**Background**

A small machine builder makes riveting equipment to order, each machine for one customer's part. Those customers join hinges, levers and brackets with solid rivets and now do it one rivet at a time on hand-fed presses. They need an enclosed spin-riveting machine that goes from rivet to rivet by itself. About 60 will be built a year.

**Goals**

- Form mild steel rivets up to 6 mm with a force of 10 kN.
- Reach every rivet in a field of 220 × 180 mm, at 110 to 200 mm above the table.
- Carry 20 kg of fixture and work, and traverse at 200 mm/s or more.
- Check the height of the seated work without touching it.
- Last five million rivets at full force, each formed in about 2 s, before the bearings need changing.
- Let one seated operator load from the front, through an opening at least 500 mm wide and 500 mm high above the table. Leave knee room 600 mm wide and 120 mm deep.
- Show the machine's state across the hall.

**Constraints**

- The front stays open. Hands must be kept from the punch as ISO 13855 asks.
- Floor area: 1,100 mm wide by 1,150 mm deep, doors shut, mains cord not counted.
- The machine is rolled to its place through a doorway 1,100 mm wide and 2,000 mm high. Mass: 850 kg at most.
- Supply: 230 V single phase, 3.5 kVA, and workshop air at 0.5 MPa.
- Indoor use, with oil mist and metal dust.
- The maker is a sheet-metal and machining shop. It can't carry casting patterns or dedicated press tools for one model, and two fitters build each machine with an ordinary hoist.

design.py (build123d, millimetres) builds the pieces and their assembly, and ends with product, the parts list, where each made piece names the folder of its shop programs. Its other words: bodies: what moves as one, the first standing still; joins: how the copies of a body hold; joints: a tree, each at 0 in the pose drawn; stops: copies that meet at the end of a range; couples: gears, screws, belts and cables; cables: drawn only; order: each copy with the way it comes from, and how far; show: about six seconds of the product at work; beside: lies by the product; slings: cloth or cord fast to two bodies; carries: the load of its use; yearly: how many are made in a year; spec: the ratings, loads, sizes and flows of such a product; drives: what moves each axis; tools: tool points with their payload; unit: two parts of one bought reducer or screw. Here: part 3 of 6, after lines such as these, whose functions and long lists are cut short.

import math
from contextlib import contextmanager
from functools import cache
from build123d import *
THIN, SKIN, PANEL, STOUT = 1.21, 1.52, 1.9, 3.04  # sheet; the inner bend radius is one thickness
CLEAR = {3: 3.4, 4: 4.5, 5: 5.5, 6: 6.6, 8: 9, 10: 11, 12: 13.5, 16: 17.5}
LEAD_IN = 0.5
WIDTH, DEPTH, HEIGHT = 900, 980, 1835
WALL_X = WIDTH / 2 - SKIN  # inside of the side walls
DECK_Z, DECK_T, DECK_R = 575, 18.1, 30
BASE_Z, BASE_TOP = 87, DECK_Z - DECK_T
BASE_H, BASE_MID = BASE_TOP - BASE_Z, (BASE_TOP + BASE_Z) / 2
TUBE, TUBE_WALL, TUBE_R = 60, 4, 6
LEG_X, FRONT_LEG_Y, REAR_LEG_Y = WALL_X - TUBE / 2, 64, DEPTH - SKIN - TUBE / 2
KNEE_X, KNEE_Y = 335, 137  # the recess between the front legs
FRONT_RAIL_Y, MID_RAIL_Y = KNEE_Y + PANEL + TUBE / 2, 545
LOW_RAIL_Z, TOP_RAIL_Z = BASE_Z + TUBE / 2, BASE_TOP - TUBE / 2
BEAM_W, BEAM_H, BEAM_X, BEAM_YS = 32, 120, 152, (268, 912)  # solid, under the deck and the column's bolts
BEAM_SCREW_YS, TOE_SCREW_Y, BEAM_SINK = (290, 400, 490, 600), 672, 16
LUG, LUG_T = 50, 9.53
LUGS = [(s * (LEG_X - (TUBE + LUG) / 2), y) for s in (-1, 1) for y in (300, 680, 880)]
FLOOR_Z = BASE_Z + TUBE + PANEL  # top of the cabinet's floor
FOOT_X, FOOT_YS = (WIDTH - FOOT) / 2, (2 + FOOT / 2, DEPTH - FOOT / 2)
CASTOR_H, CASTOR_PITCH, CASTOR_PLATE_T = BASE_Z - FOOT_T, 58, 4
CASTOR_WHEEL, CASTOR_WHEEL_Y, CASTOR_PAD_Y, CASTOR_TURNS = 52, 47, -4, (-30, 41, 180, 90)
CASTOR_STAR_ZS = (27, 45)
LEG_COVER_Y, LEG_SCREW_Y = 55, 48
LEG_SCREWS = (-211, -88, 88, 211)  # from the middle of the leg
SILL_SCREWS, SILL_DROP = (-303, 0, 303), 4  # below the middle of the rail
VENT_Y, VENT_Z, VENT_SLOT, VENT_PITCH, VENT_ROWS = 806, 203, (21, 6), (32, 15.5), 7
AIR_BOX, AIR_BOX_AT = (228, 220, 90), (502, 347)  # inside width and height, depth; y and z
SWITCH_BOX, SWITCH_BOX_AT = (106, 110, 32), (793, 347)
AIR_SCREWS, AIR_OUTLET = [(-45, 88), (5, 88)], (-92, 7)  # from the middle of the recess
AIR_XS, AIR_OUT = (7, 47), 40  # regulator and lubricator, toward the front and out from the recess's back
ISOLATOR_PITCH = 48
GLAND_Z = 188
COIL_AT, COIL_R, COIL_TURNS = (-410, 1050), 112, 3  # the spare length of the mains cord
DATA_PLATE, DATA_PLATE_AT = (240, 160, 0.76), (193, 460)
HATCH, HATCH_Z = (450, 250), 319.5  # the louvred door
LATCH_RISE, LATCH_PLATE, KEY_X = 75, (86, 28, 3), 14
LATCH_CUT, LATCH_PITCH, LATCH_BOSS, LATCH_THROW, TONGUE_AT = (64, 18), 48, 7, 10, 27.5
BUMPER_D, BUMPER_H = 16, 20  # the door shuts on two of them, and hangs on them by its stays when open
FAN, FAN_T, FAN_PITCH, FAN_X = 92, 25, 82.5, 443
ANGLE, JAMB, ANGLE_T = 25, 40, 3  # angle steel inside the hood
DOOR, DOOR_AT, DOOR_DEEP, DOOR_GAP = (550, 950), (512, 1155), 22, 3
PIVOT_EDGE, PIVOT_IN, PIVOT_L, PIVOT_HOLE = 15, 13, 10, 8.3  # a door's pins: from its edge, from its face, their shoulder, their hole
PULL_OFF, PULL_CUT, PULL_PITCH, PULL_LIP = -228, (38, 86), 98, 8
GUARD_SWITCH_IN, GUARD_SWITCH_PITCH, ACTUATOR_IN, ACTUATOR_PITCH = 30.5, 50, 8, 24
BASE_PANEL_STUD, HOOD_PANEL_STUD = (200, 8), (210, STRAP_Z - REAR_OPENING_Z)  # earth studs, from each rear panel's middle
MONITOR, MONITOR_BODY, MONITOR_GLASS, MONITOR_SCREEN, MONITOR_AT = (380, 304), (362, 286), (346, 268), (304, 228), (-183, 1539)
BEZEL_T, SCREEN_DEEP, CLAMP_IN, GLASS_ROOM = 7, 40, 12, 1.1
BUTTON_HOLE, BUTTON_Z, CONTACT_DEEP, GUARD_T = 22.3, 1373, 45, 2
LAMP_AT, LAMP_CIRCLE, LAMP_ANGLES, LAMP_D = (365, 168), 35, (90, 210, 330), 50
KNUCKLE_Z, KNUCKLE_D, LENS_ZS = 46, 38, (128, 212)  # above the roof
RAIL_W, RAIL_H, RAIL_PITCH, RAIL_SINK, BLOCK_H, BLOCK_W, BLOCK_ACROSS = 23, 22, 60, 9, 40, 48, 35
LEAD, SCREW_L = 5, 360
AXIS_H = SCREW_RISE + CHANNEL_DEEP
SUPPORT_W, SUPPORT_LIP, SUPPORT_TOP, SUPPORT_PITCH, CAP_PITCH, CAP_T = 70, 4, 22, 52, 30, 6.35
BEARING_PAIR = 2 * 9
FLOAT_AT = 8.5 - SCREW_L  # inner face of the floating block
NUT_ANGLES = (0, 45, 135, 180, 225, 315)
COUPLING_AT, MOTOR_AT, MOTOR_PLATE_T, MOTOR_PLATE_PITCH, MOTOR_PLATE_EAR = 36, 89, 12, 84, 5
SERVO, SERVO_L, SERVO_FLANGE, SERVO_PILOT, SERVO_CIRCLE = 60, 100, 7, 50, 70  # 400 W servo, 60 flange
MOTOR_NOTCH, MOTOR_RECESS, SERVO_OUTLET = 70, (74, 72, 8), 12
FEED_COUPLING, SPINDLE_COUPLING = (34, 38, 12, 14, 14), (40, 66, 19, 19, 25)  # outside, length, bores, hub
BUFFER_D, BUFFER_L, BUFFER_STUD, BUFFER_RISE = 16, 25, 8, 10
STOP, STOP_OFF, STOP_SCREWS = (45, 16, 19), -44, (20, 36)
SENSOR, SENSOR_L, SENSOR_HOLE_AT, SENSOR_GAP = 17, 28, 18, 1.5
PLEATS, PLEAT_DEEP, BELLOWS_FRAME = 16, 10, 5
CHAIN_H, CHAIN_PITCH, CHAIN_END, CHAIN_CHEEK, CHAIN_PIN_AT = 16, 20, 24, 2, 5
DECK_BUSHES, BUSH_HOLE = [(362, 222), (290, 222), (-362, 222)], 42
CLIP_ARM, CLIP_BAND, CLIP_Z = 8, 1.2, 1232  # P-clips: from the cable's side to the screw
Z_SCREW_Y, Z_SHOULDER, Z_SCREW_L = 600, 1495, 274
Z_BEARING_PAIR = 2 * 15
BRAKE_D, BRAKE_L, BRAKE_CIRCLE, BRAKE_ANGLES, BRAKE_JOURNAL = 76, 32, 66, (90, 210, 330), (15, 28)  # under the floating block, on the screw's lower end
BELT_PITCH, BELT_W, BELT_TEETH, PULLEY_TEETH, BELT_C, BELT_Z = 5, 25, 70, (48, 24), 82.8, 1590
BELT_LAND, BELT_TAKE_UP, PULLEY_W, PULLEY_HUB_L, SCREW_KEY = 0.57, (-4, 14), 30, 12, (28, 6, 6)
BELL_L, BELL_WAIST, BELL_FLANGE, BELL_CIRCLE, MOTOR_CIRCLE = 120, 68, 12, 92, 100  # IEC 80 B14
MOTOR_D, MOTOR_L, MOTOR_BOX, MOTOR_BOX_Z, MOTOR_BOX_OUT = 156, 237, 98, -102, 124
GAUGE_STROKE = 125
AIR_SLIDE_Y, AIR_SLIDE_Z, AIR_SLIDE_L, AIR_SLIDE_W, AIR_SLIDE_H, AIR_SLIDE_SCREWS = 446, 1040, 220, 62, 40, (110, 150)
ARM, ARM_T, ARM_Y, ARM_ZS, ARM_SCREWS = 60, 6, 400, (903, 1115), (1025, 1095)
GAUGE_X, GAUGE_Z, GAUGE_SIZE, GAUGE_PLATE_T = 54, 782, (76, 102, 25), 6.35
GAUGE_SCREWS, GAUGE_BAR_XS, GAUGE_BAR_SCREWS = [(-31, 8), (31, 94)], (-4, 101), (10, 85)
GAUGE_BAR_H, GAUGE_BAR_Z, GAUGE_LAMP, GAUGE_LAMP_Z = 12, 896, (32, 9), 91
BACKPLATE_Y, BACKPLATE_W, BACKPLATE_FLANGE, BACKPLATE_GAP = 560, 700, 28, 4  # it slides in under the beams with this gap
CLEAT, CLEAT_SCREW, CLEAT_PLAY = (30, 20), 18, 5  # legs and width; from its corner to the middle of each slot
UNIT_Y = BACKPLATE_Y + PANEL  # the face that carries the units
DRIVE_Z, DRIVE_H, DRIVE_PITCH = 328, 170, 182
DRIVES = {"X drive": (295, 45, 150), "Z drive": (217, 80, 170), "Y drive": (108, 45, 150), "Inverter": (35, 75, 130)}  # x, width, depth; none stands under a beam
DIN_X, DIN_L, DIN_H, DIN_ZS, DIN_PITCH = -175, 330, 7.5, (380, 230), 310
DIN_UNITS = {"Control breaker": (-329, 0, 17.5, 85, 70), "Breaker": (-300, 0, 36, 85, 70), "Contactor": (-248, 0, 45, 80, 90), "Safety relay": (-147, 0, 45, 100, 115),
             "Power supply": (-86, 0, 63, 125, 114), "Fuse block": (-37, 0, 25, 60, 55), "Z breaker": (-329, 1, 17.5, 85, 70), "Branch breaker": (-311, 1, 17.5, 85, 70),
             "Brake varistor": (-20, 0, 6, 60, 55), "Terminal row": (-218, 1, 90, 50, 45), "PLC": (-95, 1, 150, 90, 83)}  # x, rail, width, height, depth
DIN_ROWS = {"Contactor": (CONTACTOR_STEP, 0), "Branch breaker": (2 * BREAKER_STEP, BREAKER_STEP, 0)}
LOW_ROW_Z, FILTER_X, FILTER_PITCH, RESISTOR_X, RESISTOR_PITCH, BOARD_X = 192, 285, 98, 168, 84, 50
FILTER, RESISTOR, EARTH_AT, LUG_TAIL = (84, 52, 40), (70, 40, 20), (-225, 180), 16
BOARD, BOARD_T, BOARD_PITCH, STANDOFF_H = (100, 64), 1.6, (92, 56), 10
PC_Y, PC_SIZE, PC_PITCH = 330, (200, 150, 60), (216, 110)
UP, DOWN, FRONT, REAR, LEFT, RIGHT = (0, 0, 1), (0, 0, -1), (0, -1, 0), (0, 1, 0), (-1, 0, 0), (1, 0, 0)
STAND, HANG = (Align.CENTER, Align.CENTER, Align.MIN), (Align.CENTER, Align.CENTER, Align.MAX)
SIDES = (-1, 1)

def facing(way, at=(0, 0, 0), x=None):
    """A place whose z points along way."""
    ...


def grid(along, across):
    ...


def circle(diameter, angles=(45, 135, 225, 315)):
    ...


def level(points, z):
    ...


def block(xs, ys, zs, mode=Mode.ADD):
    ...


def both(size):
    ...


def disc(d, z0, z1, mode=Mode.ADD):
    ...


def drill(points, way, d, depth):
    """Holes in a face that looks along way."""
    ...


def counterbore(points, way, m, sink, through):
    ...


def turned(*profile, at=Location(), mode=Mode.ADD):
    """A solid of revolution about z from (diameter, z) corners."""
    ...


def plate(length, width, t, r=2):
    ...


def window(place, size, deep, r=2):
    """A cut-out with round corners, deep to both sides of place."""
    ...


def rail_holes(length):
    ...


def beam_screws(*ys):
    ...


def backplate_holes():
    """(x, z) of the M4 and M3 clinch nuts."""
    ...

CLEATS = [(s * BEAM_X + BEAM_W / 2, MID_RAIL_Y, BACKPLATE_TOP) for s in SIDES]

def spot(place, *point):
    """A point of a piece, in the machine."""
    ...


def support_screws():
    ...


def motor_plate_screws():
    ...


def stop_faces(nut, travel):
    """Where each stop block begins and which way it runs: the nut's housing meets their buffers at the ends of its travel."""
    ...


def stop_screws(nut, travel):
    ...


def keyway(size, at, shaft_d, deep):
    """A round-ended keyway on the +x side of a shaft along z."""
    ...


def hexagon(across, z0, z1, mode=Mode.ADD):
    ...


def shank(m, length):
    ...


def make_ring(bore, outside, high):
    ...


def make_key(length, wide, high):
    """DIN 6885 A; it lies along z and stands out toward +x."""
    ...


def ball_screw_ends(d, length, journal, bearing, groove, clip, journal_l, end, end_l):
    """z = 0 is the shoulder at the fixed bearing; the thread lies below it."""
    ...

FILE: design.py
@cache
def make_feed_screw():
    with BuildPart() as screw:
        ball_screw_ends(20, SCREW_L, 15, 9, 14.3, 1.1, 32, 12, 52)
    return screw.part


Z_THREAD_END = Z_BEARING_PAIR + 16


def make_z_screw():
    with BuildPart() as screw:
        ball_screw_ends(32, Z_SCREW_L, 25, 15, 23.9, 1.3, Z_THREAD_END, 20, BELT_Z - Z_SHOULDER + PULLEY_W / 2)
        disc(23, Z_THREAD_END, BELT_Z - Z_SHOULDER - PULLEY_W / 2 - PULLEY_HUB_L)  # the pulley's shoulder, which the M25 nut passes
        disc(BRAKE_JOURNAL[0], -Z_SCREW_L - 19 - BRAKE_JOURNAL[1], -Z_SCREW_L)  # for the brake's hub
        keyway(SCREW_KEY, BELT_Z - Z_SHOULDER - 5, 20, 3.5)
    return screw.part


@cache
def make_ball_nut(d, body, body_l, flange, flange_t, flats, bolts, m):
    """z = 0 is the flange's seat."""
    with BuildPart() as nut:
        turned((d + 0.1, -body_l), (body - 1, -body_l), (body, LEAD_IN - body_l), (body, 0), (flange, 0), (flange, flange_t), (d + 0.1, flange_t))
        Box(flange, flats, 2 * body_l, mode=Mode.INTERSECT)
        drill(level(circle(bolts, NUT_ANGLES), flange_t), UP, CLEAR[m], flange_t)
    return nut.part


def pinch_screws(outside, length, low_bore, high_bore, hub):
    """Where the heads of a coupling's two screws bear."""
    return [(-(high_bore / 2 + (outside - high_bore) / 4 - 0.25), -4, z) for z in (hub / 2 - 1, length - hub / 2 + 1)]


@cache
def make_coupling(outside, length, low_bore, high_bore, hub, keyed=False):
    """Two slit hubs, and the discs or the spider between them."""
    with BuildPart() as coupling:
        turned((low_bore, 0), (outside, 0), (outside, hub), (outside - 3, hub), (outside - 3, length - hub), (outside, length - hub), (outside, length), (high_bore, length), (high_bore, length / 2), (low_bore, length / 2))
        if keyed:
            block((0, low_bore / 2 + 2.8), both(6), (0, length), Mode.SUBTRACT)
        block((-outside, 0), both(1.2), (0, length), Mode.SUBTRACT)
        seats = pinch_screws(outside, length, low_bore, high_bore, hub)
        drill(seats, REAR, 7.4, outside)
        drill(seats, FRONT, CLEAR[4], 4)
        drill(seats, FRONT, 4, outside)
    return coupling.part


def make_pulley(teeth, bore, hub, key_w, key_h):
    """HTD 5M; the middle of the teeth is z = 0, the hub lies below."""
    tips, face = teeth * BELT_PITCH / math.pi - 2 * BELT_LAND, PULLEY_W / 2 - 1.5
    with BuildPart() as pulley:
        with BuildSketch():
            Circle(tips / 2)
            with PolarLocations(tips / 2, teeth):
                SlotOverall(2 * 2.16, 3.3, mode=Mode.SUBTRACT)
        extrude(amount=face, both=True)
        for s in SIDES:
            disc(tips + 6, s * face, s * PULLEY_W / 2)
        disc(hub, -PULLEY_W / 2 - PULLEY_HUB_L, -PULLEY_W / 2)
        Hole(bore / 2)
        block((0, bore / 2 + key_h), both(key_w), both(3 * PULLEY_W), Mode.SUBTRACT)
        drill([(0, hub / 2, -(PULLEY_W + PULLEY_HUB_L) / 2)], REAR, 6, hub / 2)
    return pulley.part


def make_set_screw(m, length):
    with BuildPart() as screw:
        turned(*shank(m, length), (0, 0))
        hexagon(m / 2, -0.4 * length, 0, Mode.SUBTRACT)
    return screw.part


def belt_line(grow):
    """The pitch line, grown: round the screw's pulley at the origin and the motor's at y = BELT_C."""
    big, small = [n * BELT_PITCH / math.tau for n in PULLEY_TEETH]
    lean = math.asin((big - small) / BELT_C)
    a, b = [((r + grow) * math.cos(lean), y + (r + grow) * math.sin(lean)) for r, y in ((big, 0), (small, BELT_C))]
    with BuildLine() as loop:
        ThreePointArc((-a[0], a[1]), (0, -big - grow), a)
        Line(a, b)
        ThreePointArc(b, (0, BELT_C + small + grow), (-b[0], b[1]))
        Line((-b[0], b[1]), (-a[0], a[1]))
    return loop.wire()


def make_belt():
    pitch_line = belt_line(0)
    start = pitch_line.param_at_point((0, -PULLEY_TEETH[0] * BELT_PITCH / math.tau))
    teeth = [(start + k / BELT_TEETH) % 1 for k in range(BELT_TEETH)]
    land = belt_line(-BELT_LAND - 0.4)
    with BuildPart() as belt:
        with BuildSketch():
            add(Face(belt_line(1.2), [belt_line(-BELT_LAND)]))
            with Locations(*[land.closest_points(pitch_line @ t)[0] for t in teeth]):
                Circle(1.45)
        extrude(amount=BELT_W / 2, both=True)
    return belt.part


# ======================================================================== Bought: motors. The flange's face is z = 0, the shaft points to +z
@cache
def make_servo(side, length, flange_t, pilot, bolts, m, shaft):
    with BuildPart() as servo:
        with BuildSketch():
            RectangleRounded(side, side, side / 15)
        extrude(amount=-0.8 * length)
        for x, y in circle(bolts):  # flutes for the screws
            block((x - math.copysign(1.15 * m, x), 2 * x), (y - math.copysign(1.15 * m, y), 2 * y), (-length, -flange_t), Mode.SUBTRACT)
        disc(0.85 * side, -length, -0.8 * length)  # encoder
        fillet(servo.edges().group_by(Axis.Z)[0], side / 25)
        disc(pilot, 0, 3)
        drill(level(circle(bolts), 0), UP, CLEAR[m], flange_t)
        drill([(0, 0, 3)], UP, shaft + 0.2, 0.7 * length)
        for z in servo_outlets(length):
            with Locations(facing(RIGHT, (0.4 * side, 0, z))):
                Cylinder(side / 9, 0.1 * side + SERVO_OUTLET, align=STAND)
    return servo.part


def servo_outlets(length):
    """Power and encoder."""
    return (-0.72 * length, -0.88 * length) if length == SERVO_L else (-0.3 * length, -0.55 * length)


@cache
def make_servo_shaft(d, out, length, key=None):
    with BuildPart() as shaft:
        turned((0, 3.2 - 0.7 * length), (d, 3.2 - 0.7 * length), (d, out - LEAD_IN), (d - 1, out), (0, out))
        if key:
            with Locations((d / 2 + 0.42 * key[2] - key[2], 0, out - key[0] / 2 - 3)):
                add(make_key(*key))
    return shaft.part


def make_brake_body():
    """z = 0 is its flange's seat; the disc runs inside."""
    with BuildPart() as body:
        turned((28, 0), (BRAKE_D, 0), (BRAKE_D, -BRAKE_L), (28, -BRAKE_L), (28, -14), (58, -14), (58, -6), (28, -6))
        drill(level(circle(BRAKE_CIRCLE, BRAKE_ANGLES), -BRAKE_L), DOWN, CLEAR[4], BRAKE_L)
    return body.part


def make_brake_disc():
    """With its hub, which is pressed on up to the screw's shoulder."""
    bore, long = BRAKE_JOURNAL
    with BuildPart() as rotor:
        turned((bore, -1), (25, -1), (25, -6.3), (57, -6.3), (57, -13.7), (25, -13.7), (25, -1 - long), (bore, -1 - long))
    return rotor.part


def make_spindle_motor():
    """IEC 80 B14; the terminal box lies toward +x."""
    with BuildPart() as motor:
        with BuildSketch(Plane.XY.offset(-42)):
            Circle(MOTOR_D * 0.44)
            with PolarLocations(MOTOR_D * 0.45, 24):
                Rectangle(MOTOR_D * 0.1 - 0.2, 3)
        extrude(amount=-133)
        turned((0, 3), (80, 3), (80, 0), (120, 0), (120, -23), (150, -23), (150, -42), (0, -42))
        turned((0, -175), (MOTOR_D, -175), (MOTOR_D, 8 - MOTOR_L), (MOTOR_D - 16, -MOTOR_L), (0, -MOTOR_L))  # fan cowl
        block((60, MOTOR_BOX_OUT), both(MOTOR_BOX), [MOTOR_BOX_Z + z for z in both(MOTOR_BOX)])
        drill(level(circle(MOTOR_CIRCLE), 0), UP, 6, 14)
        drill([(0, 0, 3)], UP, 19.2, 0.7 * MOTOR_L)
    return motor.part


# ======================================================================== Bought: covers, chains, sensors
def arch(wide, zs, inset, t):
    """The section of a way cover."""
    w, top = wide / 2 - inset, zs[1] - inset
    return [(-w, zs[0]), (t - w, zs[0]), (t - w, top - t), (w - t, top - t), (w - t, zs[0]), (w, zs[0]), (w, top), (-w, top)]


@cache
def make_bellows(wide, zs, length):
    """It runs along z; y is the height above the floor."""
    with BuildPart() as bellows:
        for k in range(2 * PLEATS + 1):
            with BuildSketch(Plane.XY.offset(k * length / (2 * PLEATS))):
                Polygon(*arch(wide, zs, PLEAT_DEEP * (k % 2), 1.5), align=None)
        loft(ruled=True)
    return bellows.part


@cache
def make_bellows_frame(wide, zs, opening, holes):
    with BuildPart() as frame:
        block(both(wide), zs, (-BELLOWS_FRAME, 0))
        block(both(opening[0]), (zs[0], zs[1] - opening[1]), (-BELLOWS_FRAME, 0), Mode.SUBTRACT)
        for m, x, z in holes:
            drill([(x, z, 0)], UP, m, BELLOWS_FRAME)
    return frame.part


def make_chain(wide, r, fixed, moving):
    """Its loop is centred on the origin; the runs go toward +x, the fixed one at y = -r."""
    path = Wire([Edge.make_line((fixed, -r), (0, -r)), Edge.make_three_point_arc((0, -r), (-r, 0), (0, r)), Edge.make_line((0, r), (moving, r))])
    links = round(path.length / CHAIN_PITCH)
    with BuildPart() as chain:
        with BuildSketch(*[Plane.XY.offset(z) for z in (-wide / 2, wide / 2 - CHAIN_CHEEK)]):
            for grow, mode in ((CHAIN_H / 2, Mode.ADD), (-CHAIN_H / 2, Mode.SUBTRACT)):
                Circle(r + grow, mode=mode)
            Rectangle(2 * r, 4 * r, align=(Align.MIN, Align.CENTER), mode=Mode.SUBTRACT)
            for y, run in ((-r, fixed), (r, moving)):
                with Locations((run / 2, y)):
                    Rectangle(run, CHAIN_H)
        extrude(amount=CHAIN_CHEEK)
        drill([(run - CHAIN_PIN_AT, y, wide / 2) for y, run in ((-r, fixed), (r, moving))], UP, 5, wide)
        for k in range(links):  # two crossbars to a link
            t = (k + 0.5) / links
            with Locations(Plane(origin=path @ t, x_dir=path % t, z_dir=UP)):
                with GridLocations(1, CHAIN_H - 3, 1, 2):
                    Box(CHAIN_PITCH * 0.45, 1.5, wide - CHAIN_CHEEK)
    return chain.part


@cache
def make_chain_end(wide, lift, hole):
    """A channel: it stands on z = 0 and runs from the chain's end along +x."""
    with BuildPart() as end:
        block((0, CHAIN_END), both(wide), (0, CHAIN_H + lift))
        block((0, CHAIN_END), both(wide - 2 * CHAIN_CHEEK), (2 + lift, CHAIN_H + lift), Mode.SUBTRACT)
        for s in SIDES:  # tongues with the pins that the first link snaps over
            inside = s * (wide / 2 - CHAIN_CHEEK)
            block((-2 * CHAIN_PIN_AT, 3), (inside, inside - s * 1.2), [lift + CHAIN_H / 2 + z for z in both(8)])
            with Locations(facing((0, s, 0), (-CHAIN_PIN_AT, inside, lift + CHAIN_H / 2))):
                disc(4.9, 0, 0.8)
        drill([(CHAIN_END / 2, y, 0) for y in both(wide - 18)], DOWN, hole, 2 + lift)
    return end.part


@cache
def make_proximity_switch():
    """It lies on z = 0, with its face toward -x; the origin is its screw."""
    with BuildPart() as switch:
        block((-SENSOR_HOLE_AT, SENSOR_L - SENSOR_HOLE_AT), both(SENSOR), (0, SENSOR))
        Hole(CLEAR[4] / 2)
    return switch.part


def make_air_slide_body():
    """It stands on z = 0 and runs along x from the end where the table goes out."""
    with BuildPart() as body:
        block((0, AIR_SLIDE_L), both(AIR_SLIDE_W), (0, AIR_SLIDE_H - 12))
        with BuildSketch(Plane.YZ):
            Polygon((-6, AIR_SLIDE_H - 12), (6, AIR_SLIDE_H - 12), (9, AIR_SLIDE_H - 7), (-9, AIR_SLIDE_H - 7), align=None)
        extrude(amount=AIR_SLIDE_L)
        counterbore([(x, 0, AIR_SLIDE_H) for x in AIR_SLIDE_SCREWS], UP, 5, AIR_SLIDE_H - 20, AIR_SLIDE_H)
    return body.part


def make_air_slide_table():
    with BuildPart() as table:
        block((-GAUGE_STROKE, AIR_SLIDE_L - GAUGE_STROKE), both(AIR_SLIDE_W), (AIR_SLIDE_H - 11.9, AIR_SLIDE_H))
        with BuildSketch(Plane.YZ):
            Polygon((-6.1, AIR_SLIDE_H - 12), (6.1, AIR_SLIDE_H - 12), (9.15, AIR_SLIDE_H - 6.9), (-9.15, AIR_SLIDE_H - 6.9), align=None)
        extrude(amount=AIR_SLIDE_L, both=True, mode=Mode.SUBTRACT)
        block((-GAUGE_STROKE - 10, -GAUGE_STROKE), both(AIR_SLIDE_W), (2, AIR_SLIDE_H))  # the plate that the pistons push
        drill([(z - AIR_SLIDE_Z, 0, AIR_SLIDE_H) for z in ARM_SCREWS], UP, 5, 6.9)
    return table.part


def make_gauge():
    """y is up from its underside, its back is z = 0."""
    wide, high, deep = GAUGE_SIZE
    with BuildPart() as gauge:
        block(both(wide), (0, high), (0, deep))
        fillet(gauge.edges().filter_by(Axis.Z), 4)
        counterbore(level(GAUGE_SCREWS, deep), UP, 4, 4, deep)
        for x in (-15, 18):  # sender and receiver
            window(facing(FRONT, (x, 0, deep / 2), RIGHT), (16, 12), 1.5)
    return gauge.part


def make_gauge_face():
    with BuildPart() as face:
        with BuildSketch():
            with Locations((0, 48)):
                RectangleRounded(GAUGE_SIZE[0] - 12, 70, 3)
        extrude(amount=0.6)
    return face.part


def make_gauge_lamp():
    with BuildPart() as lamp:
        with BuildSketch():
            with Locations((0, GAUGE_LAMP_Z)):
                SlotOverall(*GAUGE_LAMP)
        extrude(amount=1.5)
    return lamp.part


@cache
def make_snap_bush(hole, wall):
    """Four slits let its barbs through the hole."""
    with BuildPart() as bush:
        turned((hole - 3, -wall - 4), (hole - 1, -wall - 4), (hole + 1.2, -wall - 0.4), (hole - 0.2, -wall - 0.4), (hole - 0.2, 0), (hole + 4, 0), (hole + 2, 1.5), (hole - 3, 1.5))
        with PolarLocations(hole / 2, 4):
            with Locations((0, 0, -1)):
                Box(6, 3, wall + 4, align=HANG, mode=Mode.SUBTRACT)
    return bush.part


@cache
def make_grommet(hole, bore, wall, flange):
    """The wall lies under z = 0."""
    with BuildPart() as grommet:
        disc(flange, 0, 2)
        disc(flange, -wall - 2, -wall)
        fillet(grommet.edges(), 0.8)
        disc(hole, -wall, 0)
        Hole(bore / 2)
        fillet(grommet.edges().filter_by(GeomType.CIRCLE).filter_by(lambda edge: abs(edge.radius - bore / 2) < 0.01), 0.4)
    return grommet.part


@cache
def make_earth_lug():
    with BuildPart() as lug:
        disc(8, 0, 0.8)
        block((0, LUG_TAIL), both(5), (0, 0.8))
        block((LUG_TAIL - 7, LUG_TAIL), both(5), (0, 5))
        Hole(4.3 / 2)
    return lug.part

# ======================================================================== Bought: castors. They stand on z = 0, the wheel toward +y
@cache
def make_castor_plate():
    with BuildPart() as top:
        with Locations((0, 0, CASTOR_H - CASTOR_PLATE_T)):
            add(plate(73, 73, CASTOR_PLATE_T, 7))
        drill(level(grid(CASTOR_PITCH, CASTOR_PITCH), CASTOR_H), UP, 7, CASTOR_PLATE_T)
        disc(50, CASTOR_H - 8, CASTOR_H - CASTOR_PLATE_T)  # swivel bearing
        disc(14, CASTOR_H - 18, CASTOR_H - 8)  # king pin
    return top.part


@cache
def make_castor_yoke():
    top, (low, high) = CASTOR_H - 8, CASTOR_STAR_ZS
    with BuildPart() as yoke:
        turned((0, 7), (62, 7), (70, 11), (70, low - 3), (62, low), (60, high + 3), (52, high + 7), (0, high + 7), at=Pos(0, CASTOR_PAD_Y))
        disc(52, high + 2, top)
        with BuildSketch(Plane.YZ):
            Polygon((0, 20), (CASTOR_WHEEL_Y, CASTOR_WHEEL / 2 - 9), (CASTOR_WHEEL_Y + 9, CASTOR_WHEEL / 2), (17, top), (0, top), align=None)
        extrude(amount=19, both=True)
        with Locations(facing(RIGHT, (0, CASTOR_WHEEL_Y, CASTOR_WHEEL / 2))):
            disc(CASTOR_WHEEL + 4, -13.5, 13.5, Mode.SUBTRACT)
            disc(8, -21, 21)  # axle
        drill([(0, 0, top)], UP, 14, 10)
        with Locations((0, CASTOR_PAD_Y)):
            disc(50, low, high + 1, Mode.SUBTRACT)
            for s in SIDES:  # windows for the thumb
                block((s * 7, s * 40), (-40, 18), (low, high + 1), Mode.SUBTRACT)
            disc(12, 7, low, Mode.SUBTRACT)
    return yoke.part


@cache
def make_castor_wheel():
    with BuildPart() as wheel:
        add(make_ring(8, CASTOR_WHEEL - 2, 25))
        fillet(wheel.edges().filter_by(GeomType.CIRCLE).group_by(SortBy.RADIUS)[-1], 4)
    return wheel.part


@cache
def make_castor_star():
    with BuildPart() as star:
        add(Pos(0, 0, CASTOR_STAR_ZS[0]) * make_ring(12, 48, CASTOR_STAR_ZS[1] - CASTOR_STAR_ZS[0]))
        with Locations((0, 0, CASTOR_STAR_ZS[1])):
            with PolarLocations(27, 10):
                Cylinder(4, 14, align=HANG, mode=Mode.SUBTRACT)
    return star.part


@cache
def make_castor_pad():
    with BuildPart() as pad:
        turned((0, 0), (49, 0), (52, 2), (52, 6.5), (12, 6.5), (12, CASTOR_STAR_ZS[1]), (0, CASTOR_STAR_ZS[1]))  # on its M12 spindle
    return pad.part


# ======================================================================== Bought: controls. The panel's front is z = 0
def clamp_screws(body):
    return [(s * (body[0] / 2 - CLAMP_IN), y) for s in SIDES for y in both(body[1] - 70)]


def make_display(bezel, body, screen, rise=0, chin=0):
    with BuildPart() as display:
        add(plate(*bezel, BEZEL_T, 4))
        chamfer(display.edges().group_by(Axis.Z)[-1], 2)
        block(both(body[0]), both(body[1]), (-SCREEN_DEEP, 0))
        window(Pos(0, rise, BEZEL_T), [v + 2 * GLASS_ROOM for v in screen], 2, 1)
        if chin:
            window(Pos(0, chin / 2 - 1.5, BEZEL_T), (bezel[0] - 6, bezel[1] - chin - 3), 0.5)
        drill(level(clamp_screws(body), -SCREEN_DEEP), DOWN, 4, 10)
    return display.part


def make_screen(screen):
    return plate(*screen, 1.5, 1)


def make_monitor_glass():
    """The black margin round the screen."""
    with BuildPart() as glass:
        add(make_screen(MONITOR_GLASS))
        window(Pos(0, 0), [v + 2 * GLASS_ROOM for v in MONITOR_SCREEN], 2, 1)
    return glass.part


@cache
def make_panel_clamp():
    """Screwed to a display's back at the origin; its leg presses on the panel."""
    with BuildPart() as clamp:
        block((-7, CLAMP_IN + 6), both(14), (0, 2))
        block((CLAMP_IN + 2, CLAMP_IN + 6), both(14), (SKIN - SCREEN_DEEP, 0))
        Hole(CLEAR[4] / 2)
    return clamp.part


@cache
def make_button_barrel():
    with BuildPart() as barrel:
        turned((0, -18), (22, -18), (22, 0), (29.5, 0), (29.5, 8), (26, 10), (22.8, 10), (22.8, 7), (24, 7), (24, 2), (0, 2))
    return barrel.part


@cache
def make_button_cap():
    with BuildPart() as cap:
        disc(22.7, 6, 12)
        disc(23.9, 6, 7)
        fillet(cap.edges().group_by(Axis.Z)[-1], 1)
    return cap.part


@cache
def make_selector_knob():
    with BuildPart() as knob:
        disc(22.7, 2, 14)
        disc(23.9, 6, 7)
        with BuildSketch(Plane.XY.offset(14)):
            SlotOverall(22, 7, rotation=135)
        extrude(amount=12, taper=3)
    return knob.part


def make_stop_head():
    with BuildPart() as head:
        turned((0, 6), (23.9, 6), (23.9, 7), (22.7, 7), (22.7, 20), (40, 22), (40, 33), (34, 38), (0, 39))
    return head.part


def make_stop_guard():
    """A cup round the mushroom, open at the upper left."""
    with BuildPart() as guard:
        turned((BUTTON_HOLE, 0), (56, 0), (56, 2), (62, 5), (64, 32), (58, 32), (56, 6), (50, GUARD_T), (BUTTON_HOLE, GUARD_T))
        block((-40, -4), (14, 40), (10, 32), Mode.SUBTRACT)
    return guard.part


@cache
def make_contact_block():
    """Fixing ring and contacts; z = 0 is the panel's back."""
    with BuildPart() as contacts:
        disc(28, -12, 0)
        block(both(30), both(36), (-24, -12))
        for s in SIDES:
            block((s * 0.3, s * 10), both(36), (-CONTACT_DEEP, -24))
        disc(22, -18, 0, Mode.SUBTRACT)
    return contacts.part


def make_lamp_foot():
    with BuildPart() as foot:
        turned((10, 3), (24, 3), (24, 0), (90, 0), (90, 4), (52, 4), (48, 10), (24, 14), (22, KNUCKLE_Z - 17), (10, KNUCKLE_Z - 17))
        with Locations(facing(RIGHT, (0, 0, KNUCKLE_Z))):
            disc(KNUCKLE_D, -22, 22)
            disc(KNUCKLE_D + 0.4, -8.1, 8.1, Mode.SUBTRACT)
            disc(12, -22, 22)
            for s in SIDES:
                disc(KNUCKLE_D - 12, s * 19, s * 22, Mode.SUBTRACT)
        drill(level(circle(2 * LAMP_CIRCLE, LAMP_ANGLES), 4), UP, CLEAR[4], 4)
    return foot.part


def make_lamp_body():
    with BuildPart() as body:
        turned((0, KNUCKLE_Z), (15, KNUCKLE_Z), (15, KNUCKLE_Z + 24), (40, KNUCKLE_Z + 24), (LAMP_D, LENS_ZS[0]), (0, LENS_ZS[0]))
        with Locations(facing(RIGHT, (0, 0, KNUCKLE_Z))):
            disc(KNUCKLE_D, -8, 8)
            disc(12.1, -8, 8, Mode.SUBTRACT)
    return body.part


def make_lamp_lens():
    with BuildPart() as lens:
        turned((0, LENS_ZS[0]), (LAMP_D, LENS_ZS[0]), (LAMP_D - 4, LENS_ZS[1]), (0, LENS_ZS[1]))
        fillet(lens.edges().group_by(Axis.Z)[-1], 3)
    return lens.part


@cache
def make_door_pull():
    """In the door's coordinates: z points inward."""
    with BuildPart() as pull:
        with Locations((0, 0, -4)):
            add(plate(PULL_CUT[0] + 8, PULL_PITCH + 14, 4, 4))
        with BuildSketch():
            RectangleRounded(PULL_CUT[0] - 0.4, PULL_CUT[1] - 0.4, 2)
        extrude(amount=16)
        window(Pos(0, 0, 6.5), (PULL_CUT[0] - 5, PULL_CUT[1] - 6), 7.5, 3)
        window(Pos(-PULL_LIP / 2, 0, 0), (PULL_CUT[0] - 5 - PULL_LIP, PULL_CUT[1] - 6), 4, 3)  # the fingers hook behind the lip
        drill([(0, y, 0) for y in both(PULL_PITCH)], UP, 3, 4)
    return pull.part


@cache
def make_guard_switch():
    """It stands on the jamb at z = 0; its magnet faces the door, toward -x."""
    face = DOOR_DEEP + 1.5 - SKIN - GUARD_SWITCH_IN
    with BuildPart() as switch:
        block((face, -face), both(GUARD_SWITCH_PITCH + 14), (0, 22))
        drill([(0, y, 22) for y in both(GUARD_SWITCH_PITCH)], UP, CLEAR[4], 22)
    return switch.part


@cache
def make_guard_actuator():
    """In the door's coordinates."""
    edge = SKIN - DOOR[0] / 2
    with BuildPart() as actuator:
        block((edge, edge + 14), both(ACTUATOR_PITCH + 12), (2 * SKIN + 1, DOOR_DEEP + 1.5))
        drill([(edge, y, SKIN + ACTUATOR_IN) for y in both(ACTUATOR_PITCH)], LEFT, 3, 8)
    return actuator.part


def make_latch_plate():
    """In the louvred door's coordinates, about the middle of its cut-out. Its flap works the tongue once the key has freed it."""
    long, wide, proud = LATCH_PLATE
    with BuildPart() as front:
        with Locations((0, 0, -proud)):
            add(plate(long, wide, proud))
        block(both(LATCH_CUT[0] - 0.6), both(LATCH_CUT[1] - 0.6), (0, LATCH_BOSS))
        window(Pos(0, 0, -proud), (long - 8, wide - 6), 1)
        block((4 - long / 2 + 1, KEY_X - 9), both(wide - 8), (-proud, 0))  # flap
        block((KEY_X + 9, long / 2 - 5), both(wide - 8), (-proud, 0))  # push button
        with Locations((KEY_X, 0)):
            disc(14, -proud, 0)
            Box(1.5, 8, 2 * proud, mode=Mode.SUBTRACT)
        drill([(x, 0, LATCH_BOSS) for x in both(LATCH_PITCH)], UP, 3, LATCH_BOSS)
    return front.part


def make_latch_body():
    """Two screws draw it onto the plate, with the door between them."""
    with BuildPart() as latch:
        block(both(LATCH_PLATE[0]), both(LATCH_PLATE[1]), (SKIN, LATCH_BOSS + 3))
        block(both(LATCH_CUT[0]), both(LATCH_CUT[1]), (SKIN, LATCH_BOSS), Mode.SUBTRACT)
        block(both(26), (-13, 30), (LATCH_BOSS + 3, TONGUE_AT + 6))
        block(both(16.2), (-13, 30), (TONGUE_AT - 0.1, TONGUE_AT + 3.1), Mode.SUBTRACT)
        drill([(x, 0, LATCH_BOSS) for x in both(LATCH_PITCH)], DOWN, CLEAR[3], 3)
    return latch.part


def make_latch_tongue():
    with BuildPart() as tongue:
        block(both(16), (0, HATCH[1] / 2 - LATCH_RISE + LATCH_THROW - 2), (TONGUE_AT, TONGUE_AT + 3))
    return tongue.part


def make_isolator_plate():
    with BuildPart() as front:
        add(plate(64, 64, 6, 3))
        drill(level(grid(ISOLATOR_PITCH, ISOLATOR_PITCH), 6), UP, CLEAR[4], 6)
        Hole(9 / 2)
    return front.part


def make_isolator_knob():
    with BuildPart() as knob:
        turned((0, -12), (8, -12), (8, 6), (54, 6), (52, 16), (0, 16))
        with BuildSketch(Plane.XY.offset(16)):
            SlotOverall(50, 12)
        extrude(amount=14, taper=4)
    return knob.part


ISOLATOR_EARTH = (0, -35, -PANEL - 44)


def make_isolator_body():
    with BuildPart() as body:
        block(both(58), both(58), (-PANEL - 48, -PANEL))
        fillet(body.edges().filter_by(Axis.Z), 4)
        block(both(40), (ISOLATOR_EARTH[1] - 6, 0), (ISOLATOR_EARTH[2], -PANEL - 14))  # the earth terminal, which is not switched
        disc(8, -12, 0, Mode.SUBTRACT)
        drill(level(grid(ISOLATOR_PITCH, ISOLATOR_PITCH), -PANEL), UP, 4, 12)
    return body.part


def make_gland():
    with BuildPart() as gland:
        turned((0, -9), (20, -9), (20, 0), (22, 0), (22, 24), (17, 29), (0, 29))
        hexagon(24, 0, 5)
        hexagon(24, 11, 20)
        Hole(13 / 2)
    return gland.part


def make_mains_plug():
    with BuildPart() as plug:
        turned((0, 0), (20, 0), (28, 20), (52, 45), (58, 50), (58, 110), (50, 110), (50, 150), (45, 150), (45, 115), (0, 115))
        with Locations(*level(circle(25, (30, 150, 270)), 115)):
            Cylinder(3, 30, align=STAND)
    return plug.part


def make_air_unit():
    """Filter-regulator and lubricator on their bracket; z stands out from the recess's back, y is up, x to the front."""
    left, right = -AIR_SCREWS[1][0], -AIR_SCREWS[0][0]
    with BuildPart() as unit:
        block((left - 10, right + 10), (AIR_OUTLET[1] + 10, AIR_SCREWS[0][1] + 9), (0, 2))
        block((left - 10, right + 10), (AIR_OUTLET[1] + 10, AIR_OUTLET[1] + 18), (0, AIR_OUT))
        block((AIR_XS[0] - 20, AIR_XS[1] + 20), [AIR_OUTLET[1] + y for y in both(36)], [AIR_OUT + z for z in both(40)])
        knob, dome = [facing(REAR, (x, AIR_OUTLET[1] + 18, AIR_OUT)) for x in AIR_XS]
        turned((0, 0), (34, 0), (34, 10), (28, 12), (28, 26), (30, 26), (28, 52), (0, 52), at=knob)
        turned((0, 0), (18, 0), (16, 22), (0, 22), at=dome)
        turned((0, 0), (14, 0), (14, 5), (42, 5), (42, 24), (38, 24), (38, 22), (0, 22), at=Pos(AIR_XS[0], AIR_OUTLET[1], AIR_OUT + 20))  # gauge
        with Locations(facing(RIGHT, (0, AIR_OUTLET[1], AIR_OUT))):
            disc(14, AIR_XS[0] - 42, AIR_XS[1] + 24)  # push-in fittings G1/4: 8 mm tube in, 6 mm out
        drill([(-y, z, 2) for y, z in AIR_SCREWS], UP, CLEAR[4], 2)
        drill([(x, AIR_OUTLET[1] - 18, AIR_OUT) for x in AIR_XS], FRONT, 27, 8)
    return unit.part


@cache
def make_air_bowl():
    with BuildPart() as bowl:
        turned((0, -8), (27, -8), (27, 0), (32, 0), (30, 48), (18, 58), (12, 58), (12, 76), (6, 76), (6, 84), (0, 84))
    return bowl.part


# ======================================================================== Bought: the cabinet's units. They stand on z = 0, y is up
def make_flanged_unit(wide, high, deep, holes, m):
    with BuildPart() as unit:
        block(both(wide), both(high), (0, deep))
        chamfer(unit.edges().group_by(Axis.Z)[-1], min(wide, deep) / 16)
        block(both(max(wide, 2 * holes[-1][0] + 12)), both(max(high, 2 * holes[-1][1] + 12)), (0, 2))
        drill(level(holes, 2), UP, CLEAR[m], 2)
    return unit.part


def make_drive(wide, deep):
    with BuildPart() as drive:
        add(make_flanged_unit(wide, DRIVE_H, deep, [(0, y) for y in both(DRIVE_PITCH)], 4))
        with Locations((0, 0, 5)):
            with GridLocations(8, 1, wide // 9, 1):
                Box(4, DRIVE_H, 25, align=STAND, mode=Mode.SUBTRACT)  # between the heat sink's fins
    return drive.part


@cache
def make_din_rail():
    """EN 60715, 35 x 7.5."""
    with BuildPart() as rail:
        block(both(DIN_L), both(27), (0, DIN_H))
        block(both(DIN_L), both(35), (DIN_H - 1, DIN_H))
        block(both(DIN_L), both(25), (1, DIN_H), Mode.SUBTRACT)
        drill([(x, 0, 1) for x in both(DIN_PITCH)], UP, CLEAR[4], 1)
    return rail.part


@cache
def make_din_unit(wide, high, deep):
    with BuildPart() as unit:
        block(both(wide), both(high), (DIN_H - 4, deep - 12))
        block(both(wide), both(high * 0.55), (deep - 12, deep))
        block(both(wide), both(35), (DIN_H - 1, DIN_H), Mode.SUBTRACT)  # its two clips catch behind the rail's edges
        block(both(wide), both(34), (0, DIN_H), Mode.SUBTRACT)
        for s in SIDES:
            block(both(wide), (s * 19, s * 20.5), (0, DIN_H + 14), Mode.SUBTRACT)
            block(both(wide), (s * 16, s * 17.5), (DIN_H, DIN_H + 14), Mode.SUBTRACT)
    return unit.part


def make_fan():
    with BuildPart() as fan:
        add(plate(FAN, FAN, FAN_T, 4))
        turned((37, 0), (FAN - 4, 0), (FAN - 4, FAN_T), (37, FAN_T), mode=Mode.SUBTRACT)
        with Locations((0, 0, 1.5)):
            with PolarLocations(FAN / 3, 4):
                Box(FAN / 3 - 1, 4, 3)
        for k in range(7):
            with Locations(Rot(0, 0, 360 * k / 7) * Pos(29, 0, 14) * Rot(35, 0, 0)):
                Box(25, 24, 1.2)
        drill(level(grid(FAN_PITCH, FAN_PITCH), FAN_T), UP, CLEAR[4], FAN_T)
    return fan.part


# ======================================================================== Where each copy stands, and the order in which it is fitted
PLACES, BODIES, JOINS, STEPS = {}, {"frame": []}, [], [[]]
HERE = [Location()]


def copies(piece, places, body="frame"):
    had = PLACES.setdefault(piece, [])
    names = [f"{piece}-{len(had) + k + 1}" for k in range(len(places))]
    had += places
    BODIES.setdefault(body, []).extend(names)
    return names


def step(names, way, travel):
    STEPS[-1].append({"put": list(names), "from": [round(v, 4) for v in way], "travel": travel})
    return names


def put(piece, places, way, travel, body="frame"):
    return step(copies(piece, places, body), way, travel)


def put_unit(parts, places, way, travel):
    """The parts of a bought unit go in together: {piece: body}."""
    return step([name for piece, body in parts.items() for name in copies(piece, places, body)], way, travel)


def put_by(piece, places, *moves, body="frame"):
    """For what comes round a corner: the moves lead from its place outward."""
    names = copies(piece, places, body)
    STEPS[-1].append({"put": names, "path": [[round(v, 3) for v in move] for move in moves]})
    return names


def join(kind, names, *others):
    JOINS.extend([name, other, kind] for name in names for other in others)


def join_pairs(kind, names, others):
    JOINS.extend([name, other, kind] for name, other in zip(names, others))


def screws(kind, m, length, points, way, body="frame"):
    return put(f"{kind} M{m}x{length}", [facing(way, p) for p in points], way, length + 2, body)


def along(place, way=UP):
    """A piece's direction, in the machine."""
    return tuple(Vector(spot(place, *way)) - place.position)


def screws_on(place, kind, m, length, points, way=UP, body="frame"):
    return screws(kind, m, length, [spot(place, *p) for p in points], along(place, way), body)


@contextmanager
def group(name, way, travel):
    """What is built on the bench first."""
    STEPS.append([])
    yield
    steps = STEPS.pop()
    STEPS[-1].append({"group": name, "steps": steps})
    step([f"@{name}"], way, travel)


CAP, BUTTON, HEX = "Cap screw", "Button screw", "Hex bolt"
FRAME_YS = (FRONT_LEG_Y, REAR_LEG_Y)


def upright(y):
    """A plate whose x is the machine's, whose y is the height, and whose z = 0 lies at y and looks to the front."""
    return facing(FRONT, (0, y, 0), RIGHT)


def sideways(x):
    """A plate whose x is the machine's y, whose y is the height, and which reaches from x to the right."""
    return facing(RIGHT, (x, 0, 0), REAR)


def handed(s, *at):
    """A piece of the right side, turned upside down for the left."""
    return Pos(*at) * Rot(0, 90 - 90 * s, 0)


def clinch(m, places, host, *then):
    """places: on the sheet's far face, looking away from it. then: the way out from under a tab."""
    for place in places:
        join("press", put_by(f"Clinch nut M{m}", [place], Vector(along(place)) * 4, *then), host)


EARTHS = {}


def fit_lug(name, place, body="frame"):
    """Each earth wire has a stud of its own, which is masked when the piece is coated."""
    EARTHS[name] = place
    put("Earth lug", [place], along(place), 15, body)
    put("Flange nut", [place * Pos(0, 0, 0.8)], along(place), 15, body)


def earth_stud(name, host, at, out, tail, body="frame"):
    place = facing(out, at, tail)
    join("weld", put("Weld stud", [place], out, 20, body), host)  # by stud gun
    fit_lug(name, place * Pos(0, 0, 1), body)


def fit_rear_panel(piece, place, stud, tail):
    with group(piece.lower(), REAR, 30):
        panel, head = put(piece, [place], REAR, 30), place * facing(DOWN, (*stud, SKIN), tail)
        join("press", put("Clinch stud", [head], REAR, 15), *panel)
        fit_lug(piece.lower(), head * Pos(0, 0, SKIN))


def fit_p_clip(d, place, body="frame"):
    put(f"P-clip {d}", [place], along(place), 15, body)
    screws_on(place, BUTTON, 4, 8, [(d / 2 + CLIP_ARM, 0, 2 * CLIP_BAND)], UP, body)


def weld_base():
    legs, sides = {}, {}
    for s in SIDES:
        out = (s, 0, 0)
        with group(f"{'left' if s < 0 else 'right'} side frame", out, 100):
            front = put("Front leg", [handed(s, s * LEG_X, FRONT_LEG_Y, BASE_MID)], UP, 50)
            sides[s] = put("Side rail", [facing(REAR, (s * LEG_X, sum(FRAME_YS) / 2, z), RIGHT) for z in (LOW_RAIL_Z, TOP_RAIL_Z)], REAR, 50)
            rear = put("Rear leg", [Pos(s * LEG_X, REAR_LEG_Y, BASE_MID)], REAR, 50)
            join("weld", sides[s], *front, *rear)
            join("weld", put("Front foot", [Pos(s * FOOT_X, FOOT_YS[0], CASTOR_H) * Rot(0, 0, 45 * s - 45)], DOWN, 30), *front)
            join("weld", put("Rear foot", [Pos(s * FOOT_X, FOOT_YS[1], CASTOR_H)], DOWN, 30), *rear)
            legs[s] = front + rear
        if s < 0:
            low = put("Tapped rail", [facing(LEFT, (0, FRONT_RAIL_Y, LOW_RAIL_Z), FRONT), facing(LEFT, (0, MID_RAIL_Y, LOW_RAIL_Z), UP)], RIGHT, 50)
            top_front, top_rear, low_rear = put("Cross rail", [facing(LEFT, (0, y, z), UP) for y, z in ((FRONT_RAIL_Y, TOP_RAIL_Z), (REAR_LEG_Y, TOP_RAIL_Z), (REAR_LEG_Y, LOW_RAIL_Z))], RIGHT, 50)
            with group("floor", RIGHT, 100):
                floor = put("Cabinet floor", [Pos(0, 0, FLOOR_Z)], UP, 30)
                clinch(4, [facing(DOWN, (x, PC_Y + y, FLOOR_Z - PANEL)) for x, y in grid(*PC_PITCH)], *floor)
    for s in SIDES:
        join("weld", low + floor, sides[s][0])
        join("weld", [top_front], sides[s][1])
        join("weld", [top_rear, low_rear], legs[s][1])
    for (x, y), lug in zip(LUGS, put("Deck lug", [Pos(x, y, BASE_TOP) for x, y in LUGS], UP, 20)):
        join("weld", [lug], sides[1 if x > 0 else -1][1])
    with group("fan bracket", RIGHT, 60):
        bracket = put("Fan bracket", [Pos(FAN_X, VENT_Y, FLOOR_Z)], UP, 30)
        clinch(4, [facing(RIGHT, (FAN_X, VENT_Y + y, VENT_Z + z)) for y, z in grid(FAN_PITCH, FAN_PITCH)], *bracket)
    join("weld", bracket, *floor)
    for name, x, y, tail in (("frame", -368, 700, FRONT), ("floor, rear", -368, 850, REAR), ("floor, front", -300, 240, FRONT), ("floor, hatch", -195, 250, FRONT)):
        earth_stud(name, *floor, (x, y, FLOOR_Z), UP, tail)
    join("weld", put("Right skin", [sideways(WALL_X)], RIGHT, 30), *legs[1], *sides[1])
    with group("left wall", LEFT, 120):
        skin = put("Left skin", [sideways(-WIDTH / 2)], LEFT, 30)
        join("weld", put("Air recess", [AIR_PLACE], RIGHT, 30), *skin)
        clinch(4, [AIR_PLACE * facing(DOWN, (-y, z, 0)) for y, z in AIR_SCREWS], "Air recess-1")
        join("weld", put("Isolator recess", [SWITCH_PLACE], RIGHT, 30), *skin)
    join("weld", skin, *legs[-1], *sides[-1])


AIR_PLACE = facing(LEFT, (AIR_BOX[2] - WALL_X, *AIR_BOX_AT), FRONT)
SWITCH_PLACE = facing(LEFT, (SWITCH_BOX[2] - WALL_X, *SWITCH_BOX_AT), FRONT)
CASTORS = [(-FOOT_X, FOOT_YS[0]), (FOOT_X, FOOT_YS[0]), (FOOT_X, FOOT_YS[1]), (-FOOT_X, FOOT_YS[1])]
BACKPLATE = facing(REAR, (0, UNIT_Y, 0), LEFT)
FAN_PLACE = facing(LEFT, (FAN_X - PANEL, VENT_Y, VENT_Z), FRONT)
GLAND_PLACE = facing(LEFT, (-WIDTH / 2, REAR_LEG_Y, GLAND_Z))
PLUG_PLACE = facing(RIGHT, (COIL_AT[0] + 290, COIL_AT[1] + 60, 29))


def fit_castors():
    for (x, y), turn in zip(CASTORS, CASTOR_TURNS):
        yoke = Pos(x, y) * Rot(0, 0, turn)
        parts = {"Castor plate": Pos(x, y), "Castor yoke": yoke, "Castor wheel": yoke * facing(RIGHT, (-12.5, CASTOR_WHEEL_Y, CASTOR_WHEEL / 2)),
                 "Castor star": yoke * Pos(0, CASTOR_PAD_Y), "Castor pad": yoke * Pos(0, CASTOR_PAD_Y)}
        top, frame, _, star, pad = step([name for piece, place in parts.items() for name in copies(piece, [place])], DOWN, 30)
        join_pairs("press", [top, star], [frame, pad])
        for u, v in grid(CASTOR_PITCH, CASTOR_PITCH):
            put_by(f"{HEX} M6x10", [facing(DOWN, (x + u, y + v, CASTOR_H - CASTOR_PLATE_T))], (0, 0, -10.5), (u, v, 0))


def on_backplate(x, z, out=0):
    return BACKPLATE * Pos(-x, z, out)


def fit_deck():
    with group("deck", UP, BEAM_H + 30):
        put("Deck", [Pos(0, 0, DECK_Z)], UP, 30)
        put("Beam", [Pos(s * BEAM_X, 0, BASE_TOP) for s in SIDES], DOWN, 30)
        screws(CAP, 12, 120, level(beam_screws(*BEAM_SCREW_YS), BASE_TOP - BEAM_H + BEAM_SINK), DOWN)
    for lug in level(LUGS, BASE_TOP - LUG_T):
        put(f"{CAP} M12x25", [facing(DOWN, lug)], DOWN, 130)
    join("snap", put("Deck bush", [Pos(x, y, DECK_Z) for x, y in DECK_BUSHES], UP, 30), "Deck-1")


def fit_cabinet():
    put("Fan", [FAN_PLACE], LEFT, 90)
    put(f"{CAP} M4x30", [FAN_PLACE * Pos(x, y, FAN_T) for x, y in grid(FAN_PITCH, FAN_PITCH)], LEFT, 90)
    switch = [SWITCH_PLACE * Pos(0, 0, PANEL)]
    body = put("Isolator body", switch, RIGHT, 30)
    put("Isolator plate", switch, LEFT, 50)
    screws_on(SWITCH_PLACE, BUTTON, 4, 16, level(grid(ISOLATOR_PITCH, ISOLATOR_PITCH), PANEL + 6))
    join("press", put("Isolator knob", switch, LEFT, 50), *body)
    put("Gland", [GLAND_PLACE], LEFT, 15)
    join("snap", put("Mains grommet", [facing(RIGHT, (TUBE / 2 - LEG_X, REAR_LEG_Y, GLAND_Z))], RIGHT, 15), "Rear leg-1")
    air = AIR_PLACE * Pos(0, 0, PANEL)
    join("snap", put("Air grommet", [air * Pos(-AIR_OUTLET[0], AIR_OUTLET[1])], LEFT, 100), "Air recess-1")
    step(copies("Air unit", [air]) + copies("Air bowl", [air * facing(FRONT, (x, AIR_OUTLET[1] - 18, AIR_OUT)) for x in AIR_XS]), LEFT, 100)
    screws_on(air, BUTTON, 4, 6, [(-y, z, 2) for y, z in AIR_SCREWS])
    put("Computer", [Pos(0, PC_Y, FLOOR_Z)], REAR, 700)
    screws(BUTTON, 4, 6, [(x, PC_Y + y, FLOOR_Z + 2) for x, y in grid(*PC_PITCH)], UP)
    with group("backplate", REAR, 460):
        back, holes = put("Backplate", HERE, UP, 30), backplate_holes()
        for m, points in holes.items():
            clinch(m, [facing(FRONT, (x, BACKPLATE_Y, z)) for x, z in points], *back)
        clinch(4, [facing(DOWN, (x + CLEAT_SCREW, y, z - PANEL)) for x, y, z in CLEATS], *back)
        for piece, x in [(name, x) for name, (x, *_) in DRIVES.items()]:
            put(piece, [on_backplate(x, DRIVE_Z)], REAR, 30)
        put("Mains filter", [on_backplate(FILTER_X, LOW_ROW_Z)], REAR, 30)
        put("Brake resistor", [on_backplate(RESISTOR_X, LOW_ROW_Z)], REAR, 30)
        rails = put("DIN rail", [on_backplate(DIN_X, z) for z in DIN_ZS], REAR, 30)
        screws(BUTTON, 4, 6, [(x, UNIT_Y + (2 if x > 0 else 1), z) for x, z in holes[4]], REAR)
        put("Toothed washer", [on_backplate(*EARTH_AT)], REAR, 10)
        put("Earth lug", [on_backplate(*EARTH_AT, 0.6)], REAR, 10)
        screws_on(on_backplate(*EARTH_AT), BUTTON, 4, 10, [(0, 0, 1.4)])
        put("Flange nut", [on_backplate(*EARTH_AT, -PANEL) * facing(DOWN)], FRONT, 10)
        put("Standoff", [on_backplate(x, z) for x, z in holes[3]], REAR, 10)
        put("Relay board", [on_backplate(BOARD_X, LOW_ROW_Z, STANDOFF_H)], REAR, 30)
        screws(BUTTON, 3, 6, [(x, UNIT_Y + STANDOFF_H + BOARD_T, z) for x, z in holes[3]], REAR)
        for piece, (x, rail, *_) in reversed(DIN_UNITS.items()):
            for shift in DIN_ROWS.get(piece, (0,)):
                join("snap", put(piece, [on_backplate(x + shift, DIN_ZS[rail])], REAR, 20), rails[rail])
    put(f"{CAP} M4x10", [Pos(x, MID_RAIL_Y - SILL_DROP, FLOOR_Z + PANEL) for x in SILL_SCREWS], UP, 100)
    for cleat in [Pos(*at) for at in CLEATS]:
        put("Backplate cleat", [cleat], RIGHT, 40)
        screws_on(cleat, BUTTON, 4, 10, [(PANEL, 0, CLEAT_SCREW)], RIGHT)
        screws_on(cleat, BUTTON, 4, 8, [(CLEAT_SCREW, 0, PANEL)])


HATCH_PLACE = facing(REAR, (0, KNEE_Y, HATCH_Z), LEFT)
HATCH_PIVOT = (0, KNEE_Y + PIVOT_IN, HATCH_Z - HATCH[1] / 2 + PIVOT_EDGE)


def hang_door(door, pins):
    """pins: (the point on the frame's face, the way into the door); the door bears on the washer of the first."""
    for (at, way), washer in zip(pins, ("Pivot washer", "Thin pivot washer")):
        pin, inward = facing(way, at), Vector(along(door))
        put(washer, [pin], along(door, DOWN), 30)
        put_by("Pivot screw", [pin], Vector(way) * 30, inward * 180 + Vector(way) * 330 * abs(way[2]))
        put_by("Nyloc nut", [pin * facing(DOWN, (0, 0, -ANGLE_T))], Vector(way) * -12, inward * 50, inward * 150 + Vector(way) * 100 * abs(way[2]))


def close_base():
    edge, back = HATCH[0] / 2 + DOOR_GAP, KNEE_Y + PANEL
    with group("front wall", FRONT, 300):
        skin = put("Front skin", [Pos(0, 0, BASE_MID)], FRONT, 30)
        clinch(4, [facing((s, 0, 0), (s * (KNEE_X + SKIN + PANEL), LEG_SCREW_Y, BASE_MID + z)) for s in SIDES for z in LEG_SCREWS], *skin)
        earth_stud("front skin", *skin, (-300, back, 260), REAR, DOWN)
        join("weld", put("Hatch jamb", [facing((0, 0, -s), (s * edge, back, HATCH_Z), REAR) for s in SIDES], REAR, 30), *skin)
        join("weld", put("Hatch head", [facing(RIGHT, (0, back, HATCH_Z + HATCH[1] / 2 + DOOR_GAP), REAR)], REAR, 50), *skin)
        with group("louvred door", REAR, 60):
            leaf = put("Louvred door", [HATCH_PLACE], FRONT, 30, "hatch")
            earth_stud("hatch", *leaf, (-195, KNEE_Y + SKIN, 285), REAR, DOWN, "hatch")
            stays = [facing(RIGHT, (s * (HATCH[0] / 2 - SKIN - STOUT / 2) - STOUT / 2, *HATCH_PIVOT[1:]), REAR) for s in SIDES]
            join("weld", put("Door stay", stays, REAR, 30, "hatch"), *leaf)
            latch = HATCH_PLACE * Pos(0, LATCH_RISE)
            put("Latch plate", [latch], FRONT, 20, "hatch")
            put_unit({"Latch body": "hatch", "Latch tongue": "latch tongue"}, [latch], REAR, 30)
            screws_on(latch, BUTTON, 3, 8, [(x, 0, LATCH_BOSS + 3) for x in both(LATCH_PITCH)], UP, "hatch")
        hang_door(HATCH_PLACE, [((s * edge, *HATCH_PIVOT[1:]), (-s, 0, 0)) for s in SIDES])
        for s in SIDES:
            stop = facing((-s, 0, 0), (s * edge, KNEE_Y + DOOR_DEEP + BUMPER_D / 2, HATCH_Z))
            put("Bumper", [stop], (-s, 0, 0), 40)
            screws_on(stop, CAP, 6, 30, [(0, 0, BUMPER_H)])
            put("Nyloc nut", [stop * facing(DOWN, (0, 0, -ANGLE_T))], (s, 0, 0), 12)
    screws(BUTTON, 4, 8, [(x, KNEE_Y, LOW_RAIL_Z - SILL_DROP) for x in SILL_SCREWS], FRONT)
    for s in SIDES:
        put("Leg cover", [handed(s, 0, 0, BASE_MID)], FRONT, 70)
        screws(BUTTON, 4, 8, [(s * WIDTH / 2, LEG_SCREW_Y, BASE_MID + z) for z in LEG_SCREWS], (s, 0, 0))
        screws(BUTTON, 4, 6, [(s * KNEE_X, LEG_SCREW_Y, BASE_MID + z) for z in LEG_SCREWS], (-s, 0, 0))
    join("glue", put("Data plate", [facing(LEFT, (-WIDTH / 2, *DATA_PLATE_AT), FRONT)], LEFT, 20), "Left skin-1")


def close_cabinet():
    fit_rear_panel("Base rear panel", facing(REAR, (0, DEPTH - SKIN, BASE_MID), LEFT), BASE_PANEL_STUD, (0, -1, 0))
    screws(BUTTON, 4, 8, [(s * LEG_X, DEPTH, BASE_MID + z) for s in SIDES for z in LEG_SCREWS], REAR)


def fit_guides(rail, length, rails, guide, guides, body, carried):
    """The blocks are run on from the rail's end once it is screwed down."""
    up, run = along(rails[0]), along(rails[0], RIGHT)
    put(rail, rails, up, 30, body)
    screws(CAP, 6, 25, [spot(r, x, 0, RAIL_H - RAIL_SINK) for r in rails for x in rail_holes(length)], up, body)
    for offset in guides:
        put(guide, [r * Pos(offset) for r in rails], run, length / 2 - offset + 60, carried)


def fit_bearing(name, place, way, travel, outer, inner):
    inside, outside = put_unit({f"{name} inner ring": inner, f"{name} outer ring": outer}, [place], way, travel)
    return inside, outside


def fit_feed(axis, drive, nut, travel, body, carried, motor_turn):
    turning, ahead, behind, up = f"{axis} screw", along(drive), along(drive, DOWN), along(drive, REAR)
    with group(f"{axis} ball screw", up, 70):
        screw, _ = step(copies("Feed screw", [drive], turning) + copies("Feed nut", [drive * Pos(0, 0, nut)], carried), up, 30)
        put("Nut housing", [drive * Pos(0, 0, nut)], behind, SCREW_L + nut + 20, carried)
        screws_on(drive, CAP, 6, 20, level(circle(47, NUT_ANGLES), nut + 10), UP, carried)
        put("Screw support", [drive * Pos(0, 0, -SUPPORT_LIP)], ahead, 60, body)
        for k in range(2):
            fit_bearing("7002", drive * Pos(0, 0, 9 * k), ahead, 60, body, turning)
        put("Locknut M15", [drive * Pos(0, 0, BEARING_PAIR)], ahead, 40, turning)
        put("Bearing cap", [drive * Pos(0, 0, BEARING_PAIR)], ahead, 40, body)
        screws_on(drive, CAP, 4, 12, level(grid(CAP_PITCH, CAP_PITCH), BEARING_PAIR + CAP_T), UP, body)
        put("Screw support", [drive * Pos(0, 0, FLOAT_AT) * Rot(0, 180, 0)], behind, 30, body)
        fit_bearing("6002", drive * Pos(0, 0, -SCREW_L - 9), behind, 20, body, turning)
        join("snap", put("Circlip 15", [drive * Pos(0, 0, -SCREW_L - 10.05)], behind, 10, turning), screw)
    screws_on(drive, CAP, 6, 35, [(x, MOTOR_PLATE_EAR, u) for x, u in support_screws()], REAR, body)
    hubs = drive * Pos(0, 0, COUPLING_AT) * Rot(0, 0, 180)
    coupling = put("Feed coupling", [hubs], ahead, 20, turning)
    with group(f"{axis} motor", ahead, 20):
        put("Motor plate", [drive * Pos(0, 0, MOTOR_AT)], up, 30, body)
        _, shaft = put_unit({"Feed servo": body, "Feed servo shaft": turning}, [drive * Pos(0, 0, MOTOR_AT) * motor_turn], ahead, 40)
        screws_on(drive, CAP, 5, 16, level(circle(SERVO_CIRCLE), MOTOR_AT + SERVO_FLANGE), UP, body)
    screws_on(hubs, CAP, 4, 12, pinch_screws(*FEED_COUPLING), FRONT, turning)
    join("clamp", coupling, screw, shaft)
    screws_on(drive, CAP, 6, 35, [(x, MOTOR_PLATE_EAR, u) for x, u in motor_plate_screws()], REAR, body)
    for u, way in stop_faces(nut, travel):
        stop = drive * facing(REAR, (STOP_OFF, -AXIS_H, u), (0, 0, way))
        with group(f"{axis} stop {'ahead' if way > 0 else 'behind'}", up, 50):
            put("Stop block", [stop], up, 30, body)
            put("Buffer", [stop * facing(LEFT, (0, 0, BUFFER_RISE))], along(stop, LEFT), 15, body)
    screws_on(drive, CAP, 6, 25, [(x, STOP[2] - AXIS_H, u) for x, u in stop_screws(nut, travel)], REAR, body)


def fit_switches(places, body):
    put("Proximity switch", places, along(places[0]), 30, body)
    screws(CAP, 4, 25, [spot(p, 0, 0, SENSOR) for p in places], along(places[0]), body)
